Subject: Manual angle valve for our vacuum lines

We build small high-vacuum pumping lines for laboratories. We need a hand-operated right-angle valve that shuts the pump off from the chamber, about 1,500 a year. It sells in the middle of the market: cost matters, but a leaking valve costs us more.

Both ports bolt to CF40 flanges: six M6 bolts on a 58.7 mm circle, a 48.15 mm copper gasket and a knife edge on 41.9 mm. Each mating face must lie 62.5 mm from the crossing of the port axes, because our pipework is already set out that way. Our neighbours' bolt holes sit at any angle, and the valve must still point where we want it.

The line runs down to 1e-10 mbar and is baked at 150 °C. Shut, the valve must hold 1.4 bar across it from either side. Open, it should leave at least 80% of the port's area free. Expect 10,000 openings.

Operators wear gloves, so closing should take no more than 2 N·m and 20 turns. The valve must stay where it is left, and people should see from a few metres whether it is open. Worn seals must be renewable with the body still bolted into the line.

Space is tight. Open, it may stand 210 mm above the lower port's face, and it may be 100 mm wide across the side port's direction. Thin pipework carries it, so keep it under 2 kg.

Our shop and its regular suppliers cover casting, forging, sheet metal and pressing, machining and grinding, welding, plastics and rubber moulding, printing, plating and polishing, plus catalogue hardware.

## Design

**What the brief comes down to**

Three loads size the valve.
- Squeezing an elastomer seal on a port of this size takes about 700 N, or 5.5 N per mm around a 127 mm seal. This is an estimate, to be tested.
- Pressure of 1.4 bar under the seal lifts with 0.14 × π/4 × 40.5² = 180 N.
- A metal bonnet seal needs tens of kilonewtons.

**Keeping air out while a stem moves**

1. *A bellows seals the stem.* A sliding O-ring would drag air and grease into a 1e-10 mbar line at every stroke. With a bellows, the thread, bearing and grease stay in air.

2. *The bellows is edge welded.* A formed bellows moves about a quarter of its free length. A 38 mm stroke would need some 150 mm, and the shut valve alone would pass 210 mm. Forty-two folds of 0.12 mm 17-4PH foil, 46 mm outside and 26 inside, work between 63.5 mm shut and 25.4 mm open. Each fold moves 38.1 / 42 = 0.9 mm. The free length is 65 mm, so it is never stretched.

3. *The stroke is 38.1 mm.* The open poppet still hides the top 3.9 mm of the side port, and its O-ring a little more. About 92% of the area stays free. Clearing the port fully needs 4.6 mm more stroke, and every fold would work 12% harder.

**A light body that meets the pipework**

4. *The body is a 304 weldment.* A 60 mm square block bored to 50.8 mm would weigh about 0.7 kg where the 54 mm tube with its 1.6 mm wall weighs 0.11 kg. That would take the valve past 2 kg. A seat ring, port collar, two 38.1 mm tubes and a bonnet flange are welded up with it.

5. *Both ports have loose bolt rings.* With a fixed lower flange, the side port could point only in 60° steps. Each ring turns on a welded insert that carries the knife edge.

**Shutting, and lifting without twisting the bellows**

6. *An O-ring closes on a flat seat.* A metal seat would bear a hotter bake but needs far more force than a gloved hand gives. The 3.5 mm fluoroelastomer cord sits 2.8 mm deep in a dovetail. When the poppet's face lands on the seat, the squeeze is 0.7 / 3.5 = 20%. A cross hole vents both corners of the groove.

7. *The stem rises through a fixed bronze nut.* A turning nut would keep the knob at one height and hide the valve's state. The 1/2-10 Acme thread needs 38.1 / 2.54 = 15 turns. Half that pitch needs 30. Twice the pitch gives a lead angle of 8°, about the friction angle of a greased thread, so the valve could creep. Here it is 4°.

8. *Separate parts push and pull.* A 608 bearing should take only about 0.34 kN axially, half of the 700 N. So the stem's end pushes a bronze pad, and the bearing's outer ring floats with 0.2 mm free below it. The bearing only lifts the poppet, against an estimated 170 N, and lets the stem turn without winding up the bellows.

9. *The open stop is on the stem.* A 14 mm collar meets the nut, so a hard turn doesn't load the bearing.

**A bonnet that opens in the line**

10. *It seals on copper, within 82.55 mm.* The 47.5 mm poppet must pass through. A standard CF63 joint would do, but is about 114 mm across. A standard CF50 joint fits at 86 mm, but its two steel flanges, about 17 mm thick, weigh some 0.9 kg against 0.4 kg for flange and cap here, which would take the valve past 2 kg. I put a CF50 sealing profile inside a 65 mm spigot and clamp it with eight M5 screws on 74 mm. At 3.5 N·m with anti-seize they give about 34 kN, or 34,000 / (π × 55.9) = 194 N per mm of knife edge.

11. *The cap stands 0.4 mm off the flange.* All the screw force therefore reaches the gasket, and the screws can be drawn up further.

12. *The cap is 6061-T6 aluminium.* It weighs about 0.13 kg. In steel it would weigh 0.38 kg and use up nearly all the mass allowance.

**Making it at 1,500 a year**

- Tubes and shell: cut from tube and faced. The shell's side hole is milled.
- Port collar: die formed from sheet, then welded in. Drawing it out of the shell would need a collapsing mandrel.
- Seat, inserts, flange, plate, poppet and bolt rings: turned 304. Sockets in seat, inserts and flange locate the tubes for welding. Holes and slots are milled.
- Stem, nut, pad and bush: turned. Bronze runs on stainless, so the thread doesn't gall.
- Bellows: foil rings stamped and welded at their edges.
- Cap: turned, drilled and black anodised, with the nut's bore masked.
- Knob: phenolic moulded on a brass bush, with draft and a cored underside. Its aluminium inlay is laser cut.
- Bought: bearing, clips, O-ring, copper gasket and screws.

**Putting it together**

1. Weld the collar into the shell, then join seat, tubes and bonnet flange. Turn the seat and bonnet knife edge in one chucking, so that they are parallel.
2. Slide on the bolt rings before welding the inserts; they can't go on later. Electropolish and leak test.
3. Weld the bellows to poppet and plate, and leak test.
4. Fit bearing and E-clip to the stem. Lay pad and stem in the poppet. Hold the bellows at its open length, so that the pliers reach the circlip groove about 20 mm down.
5. Press the nut into the cap, gauge its thread and run it down the stem.
6. Fit O-ring and gasket, lower the drive with the poppet wound back, and tighten the screws crosswise.
7. Fit the knob. Helium test through the nut's 2.5 mm breather.

**Against the brief**

- CF40 ports, 62.5 mm to each face, free bolt angle: met. The body gets in the way of long bolts from this side, and only 8.5 mm lies between the seated side ring and the bonnet's rim. So bolts go in from the mate's side with nuts here, and a mate with tapped holes needs studs.
- 1e-10 mbar: to be tested, including the bonnet gasket's bite of about 0.13 mm a side.
- 1.4 bar across the seat: the closing force exceeds the 180 N lift, and pressure from above presses the poppet down; leakage to be tested.
- 150 °C: materials are chosen for it, but the bonnet flange must first be strengthened, as below; to be tested. The knob comes off with one screw.
- 80% free area: met, about 92%.
- 10,000 openings: to be tested. The bellows' life is the largest unknown.
- 2 N·m: met by calculation when greased, 1.2 N·m at the estimated 700 N and a friction of 0.15, or 1.5 with the 180 N lift added. With thread and pad dry, at a friction of 0.3, it needs about 2.1, or 2.6 against the lift, and misses, so it must be regreased at service, at an interval still to be set from the life test.
- 20 turns: met, 15 plus an eighth lost on reversing.
- Stays put: met by calculation, 4° lead against about 8.5° friction.
- Visible state: met, the knob rises 38.1 mm.
- Seals renewed in the line: met, eight screws free the drive.
- 210 mm open: met, 186 mm.
- 100 mm wide: met, 82.55 mm.
- 2 kg: met, about 1.7 kg.
- Cost: not costed; the parts, bellows first, must be priced at 1,500 a year before release.

Two weak spots remain. The bonnet flange carries an estimated 150 MPa, with small peaks near yield at its slots and holes. In the bake, 304's yield falls from about 205 to 155 MPa, which leaves almost no margin. The flange must therefore be made thicker than 9.5 mm, or of a stronger stainless steel, and recalculated hot. Pressing in the nut may also close its thread clearance from 0.14 to about 0.05 mm, hence the gauging.

design.py (build123d, millimetres) builds the pieces and their assembly, and ends with product, the parts list, where each made piece names the folder of its shop programs. Its other words: bodies: what moves as one, the first standing still; joins: how the copies of a body hold; joints: a tree, each at 0 in the pose drawn; holds_by: the pair that keeps a setting, or hand, or load; flexible: thin and springy; stops: copies that meet at the end of a range; loops: pins that close a linkage; springs: their two ends; order: each copy with the way it comes from, and how far; show: about six seconds of the product at work; slack: loose by nature, but captive; yearly: how many are made in a year; spec: the ratings, loads, sizes and flows of such a product; lead: screwed in along its way.

FILE: design.py
"""Manual right-angle vacuum valve: bellows-sealed poppet, rotatable CF40 ports, drawn shut."""
from math import ceil, radians, tan

from build123d import *


# Ports: rotatable CF40 (2.75 in) flanges on 1.5 in tube; depths from the mating face
PORT = 62.5  # crossing of the axes to each mating face
TUBE_D = 38.1
WALL = 1.6
BORE = TUBE_D - 2 * WALL
SLIP, BREAK, CHAMFER = 0.1, 0.3, 0.6
CF_D, CF_T = 69.4, 12.7
CF_HOLES, CF_HOLE_D, CF_CIRCLE = 6, 6.7, 58.7
CF_PLACES = [(p.position.X, p.position.Y) for p in PolarLocations(CF_CIRCLE / 2, CF_HOLES)]
CF_RECESS_D, CF_RECESS_DEPTH, CF_BACK_BORE = 48.3, 7.6, 41.2
CF_KNIFE_D, INSERT_D = 41.9, 48.15
KNIFE_TIP, KNIFE_FLOOR, KNIFE_FOOT, CF_FLANK = 0.65, 1.2, 0.3, 20
TUBE_STOP, TUBE_SOCKET_D = 4.6, TUBE_D + 0.25
LINE_W, LINE_DEPTH = 0.6, 0.3
LEAK_SLOT_W, LEAK_SLOT_DEPTH = 1.5, 1
BOTTOM_RING_TURN, SIDE_RING_TURN, SIDE_RING_BACK = 12, -21, 7.2

# Body
SHELL_D = 54
SHELL_BORE = SHELL_D - 2 * WALL
COLLAR_X, COLLAR_R = 30.5, 2
COLLAR_FOOT_D = 40.5  # a collar pulled from the tube needs a collapsing mandrel: it is die-formed apart and welded in
SHELL_HOLE_D = COLLAR_FOOT_D + SLIP
CONE_Z, CONE_H, CONE_D, SEAT_H = 31.5, 6, 38.8, 8
SEAT_FACE, SEAT_SOCKET = 6.5, 2.5
SEAT_Z, SHELL_Z = CONE_Z + SEAT_FACE, CONE_Z + SEAT_H
BONNET_D, FLANGE_Z, FLANGE_T = 82.55, 95.8, 9.5
FLANGE_SOCKET, SHELL_SOCKET_D = 4, SHELL_D + 0.25
SHELL_H, COLLAR_Z = FLANGE_Z + FLANGE_SOCKET - SHELL_Z, PORT - SHELL_Z
BOTTOM_TUBE_L = CONE_Z + SEAT_SOCKET - TUBE_STOP
SIDE_TUBE_L = PORT - TUBE_STOP - COLLAR_X

# Bonnet: the cap stands off the flange, so the screws load only the gasket and can be drawn up further
CAP_GAP, CAP_T = 0.4, 15.5
CAP_Z = FLANGE_Z + FLANGE_T + CAP_GAP
SCREWS, SCREW_CIRCLE, SCREW_START = 8, 74, 22.5
SCREW_PLACES = [(p.position.X, p.position.Y) for p in PolarLocations(SCREW_CIRCLE / 2, SCREWS, SCREW_START)]
SCREW_D, SCREW_PITCH, SCREW_L, SCREW_CLEAR = 5, 0.8, 20, 5.5
CBORE_D, CBORE_DEPTH = 8.8, 5.4
SPIGOT_D, SPIGOT_TOP = 65, 17.3  # stiffens the flange, and centres gasket and plate
SPIGOT_SLOT_W, SPIGOT_SLOT_DEPTH = 3, 4.8
SEAL_FACE, SEAL_RECESS_D, SEAL_KNIFE_D = 13.5, 61.8, 55.9  # CF50 sealing profile inside the spigot
SEAL_LAND = 0.8  # flat for the tool's nose between flank and wall
GASKET_D, GASKET_BORE, GASKET_T = SEAL_RECESS_D - 0.15, 51, 2  # CF50
BITE = 0.13  # into annealed copper at 34 kN: 3.5 N m on each screw, with anti-seize
GASKET_Z = FLANGE_Z + SEAL_FACE - KNIFE_TIP - BITE
PLATE_Z = GASKET_Z + GASKET_T - BITE - KNIFE_TIP
PLATE_D, PLATE_T, PLATE_RECESS_D, PLATE_LEDGE = SEAL_RECESS_D - SLIP, 4, 30, 0.9
CAP_RECESS_D, CAP_RECESS = SPIGOT_D + 0.5, PLATE_Z + PLATE_T - CAP_Z

# Bellows and poppet
STROKE = 38.1
BELLOWS_D, BELLOWS_BORE = 46, 26
BELLOWS_PLY, BELLOWS_FOLDS, BELLOWS_FREE = 0.12, 42, 65  # rippled diaphragms, never stretched
LIP_T, LIP_GAP, LIP_NECK_D, PLATE_LIP = 0.4, 1.2, 44, -1.2  # both ends are welded at the rim, on the vacuum side
POPPET_D, POPPET_T, POPPET_H, GUIDE_D = 47.5, 7, 20.5, 25
BELLOWS_Z = SEAT_Z + POPPET_T
BELLOWS_L = PLATE_Z + PLATE_LIP - BELLOWS_Z
ORING_BORE, ORING_CORD = 37, 3.5
ORING_R = (ORING_BORE + ORING_CORD) / 2
GROOVE_MOUTH, GROOVE_DEPTH, GROOVE_ANGLE, GROOVE_LIP_R, GROOVE_ROOT_R = 2.92, 2.8, 66, 0.25, 0.6  # standard dovetail for this cord
GROOVE_FLOOR = GROOVE_MOUTH + 2 * GROOVE_DEPTH / tan(radians(GROOVE_ANGLE))
VENT_D, VENT_Z, VENT_WELL_D, VENT_WELL_X = 1.2, 1.8, 2.5, 15.5  # the groove's corners vent to body and port

# Swivel: the stem's end shuts the valve through a bronze pad, and a ball bearing lifts the poppet
POCKET_D, POCKET_FLOOR = 16, 5
PAD_D, PAD_T = POCKET_D - SLIP, 3
BEARING_BORE, BEARING_D, BEARING_W = 8, 22, 7  # 608
ECLIP_Z, ECLIP_GROOVE_D, ECLIP_GROOVE_W = 1.5, 6, 0.75  # DIN 6799 6
STEM_Z = SEAT_Z + POCKET_FLOOR + PAD_T
BEARING_Z = STEM_Z + ECLIP_Z + ECLIP_GROOVE_W
SOCKET_D, END_PLAY = BEARING_D + 0.02, 0.2  # G7: the outer ring slides, and takes none of the closing load
LEDGE, CIRCLIP_Z = BEARING_Z - SEAT_Z - END_PLAY, BEARING_Z - SEAT_Z + BEARING_W + END_PLAY
CIRCLIP_GROOVE_D, CIRCLIP_GROOVE_W = 23, 1.1  # DIN 472 22

# Stem and nut; the stem's heights count from its lower end
ACME_D, PITCH, ACME_ANGLE = 12.7, 2.54, 29  # 1/2-10 centralising Acme: the nut's root guides the stem's crest
ACME_ROOT_D, NUT_BORE, NUT_ROOT_D, ROOT_W = 9.7, 10.4, ACME_D + 0.14, 0.94  # the root has room to close when the nut is pressed in
JOURNAL_D, JOURNAL_L, NECK_D = BEARING_BORE + 0.006, BEARING_Z - STEM_Z + BEARING_W, 10.5  # k6 seat
STOP_D, STOP_FROM, STOP_TO = 14, 13, 15  # this collar meets the nut when the valve is open
THREAD_FROM, THREAD_TO, SHANK_D = 19, 77, 9.47
LEAD_IN = (ACME_D - SHANK_D) / 2
FLAT_X, FLAT_L = 3.8, 12
NUT_Z = STEM_Z + STOP_TO + STROKE
NUT_H, NUT_SHOULDER = CAP_Z + CAP_T - NUT_Z, CAP_Z + CAP_RECESS - NUT_Z
NUT_SEAT_D, NUT_D, KNURL_DEPTH, KNURL_PITCH = 24, 24.03, 0.1, 0.5  # lightly knurled and pressed into the cap
NUT_FLANGE_D, NUT_FLANGE_T = PLATE_RECESS_D - SLIP, PLATE_T - PLATE_LEDGE - SLIP  # centred and trapped by the plate
NUT_PHASE = (STEM_Z + THREAD_FROM + PITCH / 2 - NUT_Z) % PITCH - PITCH
BREATHER_D, BREATHER_X = 2.5, 9.1  # lets the air inside the bellows pass the thread, and helium in for a test

# Knob
KNOB_Z, KNOB_D, KNOB_H, KNOB_TURN = 125.8, 57.4, 22.3, -83
RIBS, RIB_DEPTH, RIB_H, DRAFT = 144, 0.45, 20, 0.8
RIM_D, RIM_R = 55.7, 1
INLAY_D, INLAY_T = 52.8, 0.5
HUB_D, CORE_D, CORE_DEPTH, WEB_W = 30, 48, 17, 8
BUSH_D, BUSH_H, BUSH_BORE, BUSH_DEPTH = 22, 18, 9.5, 15
SET_Z, SET_HOLE_D = 7, 4.3
SET_D, SET_PITCH, SET_L = 4, 0.7, 10
STEM_TOP = KNOB_Z + BUSH_DEPTH - 1 - STEM_Z


def turned(outline, mode=Mode.ADD):
    """Revolves a closed outline of (diameter, z) about Z."""
    revolve(Face(Wire.make_polygon([(d / 2, 0, z) for d, z in outline])), Axis.Z, mode=mode)


def sleeve(bore, d, z0, z1):
    return [(bore, z0), (d, z0), (d, z1), (bore, z1)]


def knife(tip_d, end_d):
    """A CF knife edge as (diameter, depth): its inner foot, its tip and the end of its outer flank."""
    return [(tip_d - 2 * KNIFE_FOOT, KNIFE_FLOOR), (tip_d, KNIFE_TIP), (end_d, KNIFE_TIP + (end_d - tip_d) / 2 * tan(radians(CF_FLANK)))]


PORT_KNIFE = knife(CF_KNIFE_D, INSERT_D)
PLATE_KNIFE = knife(SEAL_KNIFE_D, PLATE_D)
FLANGE_KNIFE = [(d, SEAL_FACE - depth) for d, depth in knife(SEAL_KNIFE_D, SEAL_RECESS_D - 2 * SEAL_LAND)]
FLANGE_KNIFE.append((SEAL_RECESS_D, FLANGE_KNIFE[-1][1]))


def acme_groove(root_d, mouth_d, z0, z1):
    """The turns of a right-hand Acme groove whose middle passes +X at z0."""
    mouth_w = ROOT_W + abs(mouth_d - root_d) * tan(radians(ACME_ANGLE / 2))
    corners = [(root_d, -ROOT_W), (mouth_d, -mouth_w), (mouth_d, mouth_w), (root_d, ROOT_W)]
    section = Face(Wire.make_polygon([(d / 2, 0, w / 2) for d, w in corners]))
    one_turn = Solid.sweep(section, Edge.make_helix(PITCH, PITCH, root_d / 2), is_frenet=True)
    return [Pos(0, 0, z0 + n * PITCH) * one_turn for n in range(-1, ceil((z1 - z0) / PITCH + 0.5))]


def side_hole(d, z, start=0, mode=Mode.SUBTRACT):
    """A round along +X at height z, from start out through the piece."""
    extrude(Face(Wire.make_circle(d / 2, Plane((start, 0, z), z_dir=(1, 0, 0)))), BONNET_D, mode=mode)


def plain_ring(bore, d, length):
    with BuildPart() as ring:
        turned(sleeve(bore, d, 0, length))
    return ring.part


def tee(offset, extra=0):
    """The body with its blended side collar, solid: offset inward from the outside, and longer by extra at each end."""
    with BuildPart() as body:
        with BuildSketch(Plane.XY.rotated((0, 0, 180)).offset(-extra)):
            Circle(SHELL_D / 2 - offset)
        extrude(amount=SHELL_H + 2 * extra)
        with BuildSketch(Plane.YZ), Locations(Location((0, COLLAR_Z), 90)):
            Circle(TUBE_D / 2 - offset)
        extrude(amount=COLLAR_X + extra)
        fillet(body.edges().filter_by(GeomType.BSPLINE), COLLAR_R + offset)
    return body.part


def make_shell():
    with BuildPart() as shell:
        turned(sleeve(SHELL_BORE, SHELL_D, 0, SHELL_H))
        side_hole(SHELL_HOLE_D, COLLAR_Z)
    return shell.part


def make_collar():
    with BuildPart() as collar:
        add(tee(0))
        add(tee(WALL), mode=Mode.SUBTRACT)
        side_hole(COLLAR_FOOT_D, COLLAR_Z, mode=Mode.INTERSECT)
    return collar.part


def make_seat():
    with BuildPart() as seat:
        turned([(BORE, 0), (CONE_D, 0), (SHELL_D, CONE_H), (SHELL_D, SEAT_H), (BORE, SEAT_H)])
        turned(sleeve(0, TUBE_SOCKET_D, 0, SEAT_SOCKET), Mode.SUBTRACT)
        turned(sleeve(0, SHELL_BORE, SEAT_FACE, SEAT_H), Mode.SUBTRACT)
        chamfer(seat.faces().filter_by(Plane.XY).sort_by(Axis.Z)[-2].inner_wires().edges(), BREAK)
    return seat.part


def make_bottom_tube():
    return plain_ring(BORE, TUBE_D, BOTTOM_TUBE_L)


def make_side_tube():
    return plain_ring(BORE, TUBE_D, SIDE_TUBE_L)


def make_insert():
    """CF40 knife edge; z = 0 is the mating face."""
    with BuildPart() as insert:
        turned([(BORE, KNIFE_FLOOR), *PORT_KNIFE, (INSERT_D, CF_RECESS_DEPTH), (BORE, CF_RECESS_DEPTH)])
        turned(sleeve(0, TUBE_SOCKET_D, TUBE_STOP, CF_RECESS_DEPTH), Mode.SUBTRACT)
    return insert.part


def make_bolt_ring():
    """CF40 bolt ring; z = 0 is the mating face."""
    with BuildPart() as ring:
        turned(sleeve(0, CF_D, 0, CF_T))
        chamfer(ring.edges().filter_by(GeomType.CIRCLE), CHAMFER)
        with Locations(-Plane.XY):
            CounterBoreHole(CF_BACK_BORE / 2, CF_RECESS_D / 2, CF_RECESS_DEPTH)
        chamfer(ring.faces().sort_by(Axis.Z)[-1].inner_wires().edges(), BREAK)
        turned(sleeve(CF_D - 2 * LINE_DEPTH, CF_D, (CF_T - LINE_W) / 2, (CF_T + LINE_W) / 2), Mode.SUBTRACT)
        with Locations(CF_PLACES):
            Hole(CF_HOLE_D / 2)
        chamfer(ring.edges(Select.LAST).filter_by(GeomType.CIRCLE), BREAK)
        Box(LEAK_SLOT_W, CF_D, 2 * LEAK_SLOT_DEPTH, mode=Mode.SUBTRACT)  # leak-test slots
    return ring.part


def make_bonnet_flange():
    with BuildPart() as flange:
        turned(sleeve(0, BONNET_D, 0, FLANGE_T))
        chamfer(flange.edges().filter_by(GeomType.CIRCLE), BREAK)
        turned(sleeve(0, SPIGOT_D, FLANGE_T, SPIGOT_TOP))
        with Locations(-Plane.XY):
            CounterBoreHole(SHELL_BORE / 2, SHELL_SOCKET_D / 2, FLANGE_SOCKET)
        turned([(0, SEAL_FACE - KNIFE_FLOOR), *FLANGE_KNIFE, (SEAL_RECESS_D, SPIGOT_TOP), (0, SPIGOT_TOP)], Mode.SUBTRACT)
        chamfer(flange.edges().group_by(Axis.Z)[-1], BREAK)
        with Locations((0, 0, SPIGOT_TOP)), PolarLocations(SPIGOT_D / 2, 2, 90):
            Box(SPIGOT_D - SEAL_RECESS_D + 1, SPIGOT_SLOT_W, 2 * SPIGOT_SLOT_DEPTH, mode=Mode.SUBTRACT)  # leak-test slots, through the wall only
        with Locations(-Plane.XY), Locations(SCREW_PLACES):
            CounterSinkHole(SCREW_D / 2, SCREW_D / 2 + BREAK, counter_sink_angle=90)
    return flange.part


def make_gasket():
    """CF50 copper gasket, as the two knife edges leave it."""
    with BuildPart() as gasket:
        turned(sleeve(GASKET_BORE, GASKET_D, 0, GASKET_T))
        dent = [(d, KNIFE_TIP + BITE - depth) for d, depth in PLATE_KNIFE]
        turned(dent, Mode.SUBTRACT)
        turned([(d, GASKET_T - z) for d, z in dent], Mode.SUBTRACT)
    return gasket.part


def make_bellows_plate():
    """z = 0 is the CF50 mating face."""
    with BuildPart() as plate:
        turned([(BELLOWS_BORE, PLATE_LIP), (BELLOWS_D, PLATE_LIP), (BELLOWS_D, KNIFE_FLOOR), *PLATE_KNIFE, (PLATE_D, PLATE_T), (BELLOWS_BORE, PLATE_T)])
        turned(sleeve(LIP_NECK_D, BELLOWS_D, PLATE_LIP + LIP_T, PLATE_LIP + LIP_T + LIP_GAP), Mode.SUBTRACT)
        turned(sleeve(0, PLATE_RECESS_D, PLATE_LEDGE, PLATE_T), Mode.SUBTRACT)
        chamfer(plate.edges().group_by(Axis.Z)[-1], BREAK)
    return plate.part


def make_bellows():
    return plain_ring(BELLOWS_BORE, BELLOWS_D, BELLOWS_L)


def make_poppet():
    with BuildPart() as poppet:
        lip = POPPET_T - LIP_T
        turned(sleeve(0, POPPET_D, 0, lip - LIP_GAP))
        chamfer(poppet.edges().sort_by(Axis.Z)[0], BREAK)
        turned(sleeve(0, LIP_NECK_D, lip - LIP_GAP, lip))
        turned(sleeve(0, BELLOWS_D, lip, POPPET_T))
        turned(sleeve(0, GUIDE_D, POPPET_T, POPPET_H))
        with Locations((0, 0, POPPET_H)):
            CounterBoreHole(POCKET_D / 2, SOCKET_D / 2, POPPET_H - LEDGE, POPPET_H - POCKET_FLOOR)
        chamfer(poppet.edges().group_by(Axis.Z)[-1], BREAK)
        turned(sleeve(0, CIRCLIP_GROOVE_D, CIRCLIP_Z, CIRCLIP_Z + CIRCLIP_GROOVE_W), Mode.SUBTRACT)
        flank = [(GROOVE_MOUTH, 0), (GROOVE_FLOOR, GROOVE_DEPTH)]
        turned([(2 * ORING_R + side * w, z) for side in (1, -1) for w, z in flank[::side]], Mode.SUBTRACT)
        lips, roots = poppet.edges(Select.LAST).filter_by(GeomType.CIRCLE).group_by(Axis.Z)
        fillet(lips, GROOVE_LIP_R)
        fillet(roots, GROOVE_ROOT_R)
        with Locations(-Plane.XY), Locations((VENT_WELL_X, 0)):
            Hole(VENT_WELL_D / 2, GROOVE_DEPTH)
        side_hole(VENT_D, VENT_Z, VENT_WELL_X)
    return poppet.part


def make_stem():
    with BuildPart() as stem:
        turned([(0, THREAD_FROM), (ACME_D, THREAD_FROM), (ACME_D, THREAD_TO - LEAD_IN), (SHANK_D, THREAD_TO), (SHANK_D, STEM_TOP), (0, STEM_TOP)])
        turned([(0, 0), (JOURNAL_D, 0), (JOURNAL_D, JOURNAL_L), (NECK_D, JOURNAL_L), (NECK_D, STOP_FROM), (STOP_D, STOP_FROM),
                (STOP_D, STOP_TO), (SHANK_D, STOP_TO), (SHANK_D, THREAD_FROM), (0, THREAD_FROM)])
        turned(sleeve(ECLIP_GROOVE_D, NECK_D, ECLIP_Z, ECLIP_Z + ECLIP_GROOVE_W), Mode.SUBTRACT)
        ends = stem.edges().sort_by(Axis.Z)
        chamfer([ends[0], ends[-1]], BREAK)
        with Locations((FLAT_X, 0, STEM_TOP)):
            Box(SHANK_D, SHANK_D, FLAT_L, align=(Align.MIN, Align.CENTER, Align.MAX), mode=Mode.SUBTRACT)
        for groove in acme_groove(ACME_ROOT_D, ACME_D + 0.2, THREAD_FROM, THREAD_TO):
            add(groove, mode=Mode.SUBTRACT)
    return stem.part


def make_thrust_pad():
    with BuildPart() as pad:
        turned(sleeve(0, PAD_D, 0, PAD_T))
        chamfer(pad.edges().filter_by(GeomType.CIRCLE), BREAK)
    return pad.part


def make_nut():
    with BuildPart() as nut:
        turned(sleeve(NUT_BORE, GUIDE_D, 0, NUT_SHOULDER))
        turned(sleeve(NUT_BORE, NUT_FLANGE_D, NUT_SHOULDER - NUT_FLANGE_T, NUT_SHOULDER))
        turned(sleeve(NUT_BORE, NUT_D, NUT_SHOULDER, NUT_H))
        ends = nut.edges().group_by(Axis.Z)
        chamfer(ends[0] + ends[-1], CHAMFER)
        with Locations((BREATHER_X, 0, NUT_H)):
            Hole(BREATHER_D / 2)
        for groove in acme_groove(NUT_ROOT_D, NUT_BORE - 0.2, NUT_PHASE, NUT_H):
            add(groove, mode=Mode.SUBTRACT)
    return nut.part


def make_cap():
    with BuildPart() as cap:
        turned(sleeve(NUT_SEAT_D, BONNET_D, 0, CAP_T))
        turned(sleeve(0, CAP_RECESS_D, 0, CAP_RECESS), Mode.SUBTRACT)
        bottom, recess, top = cap.faces().filter_by(Plane.XY).sort_by(Axis.Z)
        chamfer(bottom.edges() + recess.inner_wires().edges(), BREAK)
        fillet(cap.faces().sort_by(Axis.Z)[-1].outer_wire().edges(), CHAMFER)
        with Locations((0, 0, CAP_T)), Locations(SCREW_PLACES):
            CounterBoreHole(SCREW_CLEAR / 2, CBORE_D / 2, CBORE_DEPTH)  # these break through the rim
    return cap.part


def make_knob_moulding():
    with BuildPart() as knob:
        taper, rim_z = 2 * tan(radians(DRAFT)), RIB_H + CHAMFER
        turned([(0, 0), (KNOB_D, 0), (KNOB_D - taper * RIB_H, RIB_H), (RIM_D, rim_z), (RIM_D - taper * (KNOB_H - rim_z), KNOB_H), (0, KNOB_H)])
        fillet(knob.edges().sort_by(Axis.Z)[-1], RIM_R)
        with PolarLocations(KNOB_D / 2 - RIB_DEPTH, RIBS, 180 / RIBS), Locations(Rot(0, -DRAFT, -45)):
            Box(1.7 * RIB_DEPTH, 1.7 * RIB_DEPTH, 2 * KNOB_H, align=(Align.MIN, Align.MIN, Align.CENTER), mode=Mode.SUBTRACT)
        with BuildSketch():
            Circle(CORE_D / 2)
            Circle(HUB_D / 2, mode=Mode.SUBTRACT)
            Rectangle(CORE_D, WEB_W, mode=Mode.SUBTRACT)
            Rectangle(WEB_W, CORE_D, mode=Mode.SUBTRACT)
            fillet(vertices(), 2)
        extrude(amount=CORE_DEPTH, taper=1.5, mode=Mode.SUBTRACT)
        turned(sleeve(0, INLAY_D + 2 * SLIP, KNOB_H - INLAY_T, KNOB_H), Mode.SUBTRACT)
        turned(sleeve(0, BUSH_D, 0, BUSH_H), Mode.SUBTRACT)
    return knob.part


def make_knob():
    with BuildPart() as knob:
        add(make_knob_moulding())
        side_hole(SET_HOLE_D, SET_Z)
    return knob.part


def make_knob_bush():
    with BuildPart() as bush:
        turned(sleeve(0, BUSH_D, 0, BUSH_H))  # knurled outside
        with Locations(-Plane.XY):
            CounterSinkHole(BUSH_BORE / 2, BUSH_BORE / 2 + BREAK, BUSH_DEPTH, 90)
        side_hole(SET_D, SET_Z)
    return bush.part


def make_inlay():
    return plain_ring(0, INLAY_D, INLAY_T)


def make_screw():
    """ISO 4762 M5."""
    with BuildPart() as screw:
        turned([(0, -SCREW_L), (3.8, -SCREW_L), (SCREW_D, 0.6 - SCREW_L), (SCREW_D, 0), (8.5, 0), (8.5, 4.6), (7.7, 5), (0, 5)])
        with BuildSketch(Plane.XY.offset(5)):
            RegularPolygon(2, 6, major_radius=False)
        extrude(amount=-2.75, mode=Mode.SUBTRACT)
    return screw.part


def make_set_screw():
    """ISO 4026 M4."""
    with BuildPart() as screw:
        turned([(0, -SET_L), (3, -SET_L), (SET_D, 0.5 - SET_L), (SET_D, 0), (0, 0)])
        with BuildSketch():
            RegularPolygon(1, 6, major_radius=False)
        extrude(amount=-3.9, mode=Mode.SUBTRACT)
    return screw.part


def make_oring():
    with BuildPart() as oring:
        Torus(ORING_R, ORING_CORD / 2)
    return oring.part


def make_bearing_inner():
    return plain_ring(BEARING_BORE, 12.5, BEARING_W)


def make_bearing_outer():
    with BuildPart() as ring:
        turned(sleeve(0, BEARING_D, 0, BEARING_W))
        chamfer(ring.edges().filter_by(GeomType.CIRCLE), BREAK)
        Hole(6.5)
    return ring.part


def make_eclip():
    """DIN 6799 6."""
    with BuildPart() as clip:
        turned(sleeve(ECLIP_GROOVE_D, 12, 0, 0.7))
        Box(6, 5.26, 2, align=(Align.MIN, Align.CENTER, Align.CENTER), mode=Mode.SUBTRACT)
    return clip.part


def make_circlip():
    """DIN 472 22 x 1, as it sits in its groove."""
    with BuildPart() as clip:
        with BuildSketch():
            Circle(CIRCLIP_GROOVE_D / 2)
            with Locations((0.5, 0)):
                Circle(9.5, mode=Mode.SUBTRACT)
            with PolarLocations(9.2, 2, -25, 100):
                Circle(1.8)
                Circle(1, mode=Mode.SUBTRACT)
            with Locations((CIRCLIP_GROOVE_D / 2, 0)):
                Rectangle(8, 4.4, mode=Mode.SUBTRACT)
        extrude(amount=1)
    return clip.part


if __name__ == "__main__":
    side_port = Location((PORT, 0, PORT), (0, -90, 0))
    on_knob = Location((0, 0, KNOB_Z), (0, 0, KNOB_TURN))
    insert, bolt_ring, screw = make_insert(), make_bolt_ring(), make_screw()
    assembly = Compound(children=[
        Location((0, 0, SHELL_Z)) * make_shell(),  # Shell-1
        Location((0, 0, SHELL_Z)) * make_collar(),  # Port collar-1
        Location((0, 0, CONE_Z)) * make_seat(),  # Valve seat-1
        Location((0, 0, TUBE_STOP)) * make_bottom_tube(),  # Bottom tube-1
        side_port * Pos(0, 0, TUBE_STOP) * make_side_tube(),  # Side tube-1
        Location((0, 0, FLANGE_Z)) * make_bonnet_flange(),  # Bonnet flange-1
        Location((0, 0, 0)) * insert,  # Flange insert-1
        side_port * insert,  # Flange insert-2
        Rot(0, 0, BOTTOM_RING_TURN) * bolt_ring,  # Bolt ring-1
        side_port * Location((0, 0, SIDE_RING_BACK), (0, 0, SIDE_RING_TURN)) * bolt_ring,  # Bolt ring-2
        Location((0, 0, GASKET_Z)) * make_gasket(),  # Bonnet gasket-1
        Location((0, 0, PLATE_Z)) * make_bellows_plate(),  # Bellows plate-1
        Location((0, 0, BELLOWS_Z)) * make_bellows(),  # Bellows-1
        Location((0, 0, SEAT_Z)) * make_poppet(),  # Poppet-1
        Location((0, 0, SEAT_Z + GROOVE_DEPTH / 2)) * make_oring(),  # O-ring-1
        Location((0, 0, SEAT_Z + POCKET_FLOOR)) * make_thrust_pad(),  # Thrust pad-1
        Location((0, 0, BEARING_Z)) * make_bearing_inner(),  # Bearing inner ring-1
        Location((0, 0, BEARING_Z)) * make_bearing_outer(),  # Bearing outer ring-1
        Location((0, 0, STEM_Z + ECLIP_Z)) * make_eclip(),  # E-clip-1
        Location((0, 0, SEAT_Z + CIRCLIP_Z)) * make_circlip(),  # Circlip-1
        Location((0, 0, STEM_Z), (0, 0, KNOB_TURN)) * make_stem(),  # Stem-1
        Location((0, 0, NUT_Z), (0, 0, KNOB_TURN)) * make_nut(),  # Stem nut-1
        Location((0, 0, CAP_Z)) * make_cap(),  # Bonnet cap-1
        *[Location((x, y, CAP_Z + CAP_T - CBORE_DEPTH)) * screw for x, y in SCREW_PLACES],  # Bonnet screw
        on_knob * make_knob(),  # Knob-1
        on_knob * make_knob_bush(),  # Knob bush-1
        on_knob * Location((FLAT_X + SET_L, 0, SET_Z), (0, 90, 0)) * make_set_screw(),  # Set screw-1
        on_knob * Pos(0, 0, KNOB_H - INLAY_T) * make_inlay(),  # Knob inlay-1
    ])

OPEN = round(360 * STROKE / PITCH)
UP, DOWN, SIDE = [0, 0, 1], [0, 0, -1], [1, 0, 0]
SET_WAY = list(Vector(SIDE).rotate(Axis.Z, KNOB_TURN))
BOTTOM_RING_LIFT = CONE_Z + CONE_H * (CF_BACK_BORE + 2 * BREAK - CONE_D) / (SHELL_D - CONE_D) - CF_T
SIDE_RING_LEFT = PORT - SIDE_RING_BACK - CF_T - BONNET_D / 2


def stainless(folder):
    return {"folder": folder, "material": "stainless steel 304", "finish": "stainless steel"}


product = {
    "name": "Manual CF40 angle valve",
    "yearly": 1500,
    "pieces": {
        "Shell": stainless("shell"),
        "Port collar": stainless("collar"),
        "Valve seat": stainless("seat"),
        "Bottom tube": stainless("bottom_tube"),
        "Side tube": stainless("side_tube"),
        "Bonnet flange": stainless("bonnet_flange"),
        "Flange insert": stainless("insert"),
        "Bolt ring": stainless("bolt_ring"),
        "Bellows plate": stainless("bellows_plate"),
        "Poppet": stainless("poppet"),
        "Stem": stainless("stem"),
        "Bellows": {"folder": "bellows", "material": "stainless steel 17-4PH", "finish": "stainless steel"},
        "Stem nut": {"folder": "nut", "material": "bronze CuSn12", "finish": "bronze"},
        "Thrust pad": {"folder": "thrust_pad", "material": "bronze CuSn12", "finish": "bronze"},
        "Bonnet cap": {"folder": "cap", "material": "aluminium 6061-T6", "finish": "black anodised"},
        "Knob": {"folder": "knob", "material": "bakelite", "finish": "black plastic"},
        "Knob bush": {"folder": "knob_bush", "material": "brass C360", "finish": "brass"},
        "Knob inlay": {"folder": "inlay", "material": "aluminium 5052-H32", "finish": "aluminium"},
        "Bonnet screw": {"bought": f"ISO4762 M{SCREW_D}x{SCREW_L}", "material": "stainless steel 304", "finish": "stainless steel"},
        "Set screw": {"bought": f"ISO4026 M{SET_D}x{SET_L}", "finish": "blackened steel"},  # fitted with thread locker
        "Bonnet gasket": {"bought": "CF50 gasket, annealed OFHC copper", "material": "copper OFHC", "finish": "copper", "grams": 17},
        "Bearing inner ring": {"bought": "BEARING 608"},  # shielded, heat-stabilised, with PFPE grease for the bake
        "Bearing outer ring": {"bought": "BEARING 608"},
        "E-clip": {"bought": f"DIN6799 {ECLIP_GROOVE_D}"},
        "O-ring": {"bought": f"ORING {ORING_BORE}x{ORING_CORD}", "material": "rubber FKM"},
        "Circlip": {"bought": "internal circlip DIN 472 22x1", "material": "spring steel", "finish": "blackened steel", "grams": 1.1, "flexible": True},
    },
    "bodies": {
        "body": ["Shell-1"],
        "stem": ["Stem-1", "Bearing inner ring-1", "E-clip-1", "Knob-1", "Knob bush-1", "Set screw-1", "Knob inlay-1"],
        "poppet": ["Poppet-1", "O-ring-1", "Thrust pad-1", "Bearing outer ring-1", "Circlip-1"],
        "bottom ring": ["Bolt ring-1"],
        "side ring": ["Bolt ring-2"],
    },
    "joins": [
        # TIG without filler, in closed rings that do not cross: butt seams fully penetrated on a mandrel, sockets from inside
        *[["Shell-1", end, "weld"] for end in ("Port collar-1", "Valve seat-1", "Bonnet flange-1")],
        ["Side tube-1", "Port collar-1", "weld"],
        ["Bottom tube-1", "Valve seat-1", "weld"],
        ["Bottom tube-1", "Flange insert-1", "weld"],
        ["Side tube-1", "Flange insert-2", "weld"],
        ["Bellows-1", "Bellows plate-1", "weld"],
        ["Stem nut-1", "Bonnet cap-1", "press"],  # on a straight knurl
        ["Bearing inner ring-1", "Stem-1", "press"],
        ["E-clip-1", "Stem-1", "snap"],
        ["Knob-1", "Knob bush-1", "overmould"],
        ["Knob inlay-1", "Knob-1", "glue"],  # silicone, which bears the bake
    ],
    "joints": [
        {"name": "knob", "type": "screw", "on": "body", "moves": "stem", "at": [0, 0, NUT_Z], "axis": UP, "pitch": PITCH, "range": [0, OPEN]},
        {"name": "lift", "type": "slide", "on": "body", "moves": "poppet", "at": [0, 0, SEAT_Z], "axis": UP, "range": [0, STROKE]},
        # Until they are bolted to a mate, the rings turn on their inserts, and hang loose on the tubes once off them
        {"name": "bottom ring", "type": "turn-slide", "on": "body", "moves": "bottom ring", "at": [0, 0, 0], "axis": UP, "range": [0, BOTTOM_RING_LIFT], "holds_by": "hand"},
        {"name": "side ring", "type": "turn-slide", "on": "body", "moves": "side ring", "at": [PORT, 0, PORT], "axis": SIDE, "range": [-SIDE_RING_LEFT, SIDE_RING_BACK], "slack": True},
    ],
    "loops": [{"between": ["poppet", "stem"], "at": [0, 0, BEARING_Z + BEARING_W / 2], "axis": UP}],
    "stops": [
        {"joint": "knob", "at": 0, "between": ["Poppet-1", "Valve seat-1"]},
        {"joint": "knob", "at": OPEN, "between": ["Stem-1", "Stem nut-1"]},
        {"joint": "bottom ring.slide", "at": 0, "between": ["Bolt ring-1", "Flange insert-1"]},
        {"joint": "bottom ring.slide", "at": BOTTOM_RING_LIFT, "between": ["Bolt ring-1", "Valve seat-1"]},
        {"joint": "side ring.slide", "at": SIDE_RING_BACK, "between": ["Bolt ring-2", "Flange insert-2"]},
        {"joint": "side ring.slide", "at": -SIDE_RING_LEFT, "between": ["Bolt ring-2", "Bonnet flange-1"]},
    ],
    "springs": [{"copy": "Bellows-1", "from": ["poppet", [0, 0, BELLOWS_Z]], "to": ["body", [0, 0, BELLOWS_Z + BELLOWS_L]]}],
    "order": [
        {"put": ["Valve seat-1"]},
        {"put": ["Bottom tube-1"], "from": DOWN, "travel": 10},
        {"group": "shell", "steps": [
            {"put": ["Shell-1"]},
            {"put": ["Port collar-1"], "from": SIDE, "travel": 20},
        ]},
        {"put": ["@shell"], "from": UP, "travel": 10},
        {"put": ["Side tube-1"], "from": SIDE, "travel": 10},
        {"put": ["Bonnet flange-1"], "from": UP, "travel": 10},  # seat and bonnet knife edge are then turned in one chucking
        {"put": ["Bolt ring-1"], "from": DOWN, "travel": 20},
        {"put": ["Flange insert-1"], "from": DOWN, "travel": 15},
        {"put": ["Bolt ring-2"], "from": SIDE, "travel": 25},
        {"put": ["Flange insert-2"], "from": SIDE, "travel": 15},
        {"group": "cap", "steps": [
            {"put": ["Bonnet cap-1"]},
            {"put": ["Stem nut-1"], "from": DOWN, "travel": 20},
        ]},
        {"group": "spindle", "steps": [
            {"put": ["Stem-1"]},
            {"put": ["Bearing inner ring-1", "Bearing outer ring-1"], "from": DOWN, "travel": 15},
            {"put": ["E-clip-1"], "from": [-1, 0, 0], "travel": 15},
        ]},
        {"group": "drive", "steps": [
            {"put": ["Poppet-1"]},
            {"put": ["Bellows-1"], "from": UP, "travel": 20},
            {"put": ["Bellows plate-1"], "from": UP, "travel": 10},
            {"put": ["Thrust pad-1"], "from": UP, "travel": 75},
            {"put": ["@spindle"], "from": UP, "travel": 75},
            {"put": ["Circlip-1"], "from": UP, "travel": 90},  # the bellows is held at its open length for the pliers
            {"put": ["@cap"], "from": UP, "travel": 18 * PITCH, "lead": PITCH, "at": [0, 0, NUT_Z]},
            {"put": ["O-ring-1"], "from": DOWN, "travel": 10},
        ]},
        {"put": ["Bonnet gasket-1"], "from": UP, "travel": 10},
        {"put": ["@drive"], "from": UP, "travel": 85},  # goes in with the poppet wound back
        {"put": [f"Bonnet screw-{n + 1}" for n in range(SCREWS)], "from": UP, "travel": 30},
        {"group": "knob", "steps": [
            {"put": ["Knob bush-1"]},
            {"put": ["Knob-1"], "from": UP, "travel": 25},
            {"put": ["Knob inlay-1"], "from": UP, "travel": 10},
        ]},
        {"put": ["@knob"], "from": UP, "travel": 20},
        {"put": ["Set screw-1"], "from": SET_WAY, "travel": 30},
    ],
    "show": [
        {"move": {"side ring.slide": SIDE_RING_BACK}, "seconds": 0.6},
        {"move": {"side ring.turn": 60}, "seconds": 0.6},
        {"move": {"knob": OPEN}, "seconds": 2.6},
        {"move": {"knob": 0}, "seconds": 2.6},
    ],
    "spec": {
        "mates": [["Bolt ring-1", "CF40 flange", [0, 0, 0], DOWN], ["Bolt ring-2", "CF40 flange", [PORT, 0, PORT], SIDE]],
        "vacuum": ["Shell-1", "Port collar-1", "Valve seat-1", "Bottom tube-1", "Side tube-1", "Flange insert-1", "Flange insert-2",
                   "Bonnet flange-1", "Bonnet gasket-1", "Bellows plate-1", "Bellows-1", "Poppet-1", "O-ring-1"],
        "mbar": 1e-10,
        "bake_c": 150,
        "bar": 1.4,  # across the shut seat
        "size": [None, BONNET_D, KNOB_Z + KNOB_H],
        "grams": 1700,
        "work": [{"drive": "knob", "by": "hand", "out": "lift", "travel": STROKE, "newtons": 700}],
        "loads": [{"joint": "knob", "newton_metres": 2}, {"in": "Shell-1", "bar": 1.4}],
        # The bore is that of the ports; 31 is clear under the open poppet
        "flows": [{"of": "vacuum", "bar": 1.4, "in": [PORT - 6, 0, PORT], "out": [0, 0, 6], "open": {"knob": OPEN, "lift": STROKE}, "shut": {"knob": 0, "lift": 0}, "bore": 34}],
    },
}
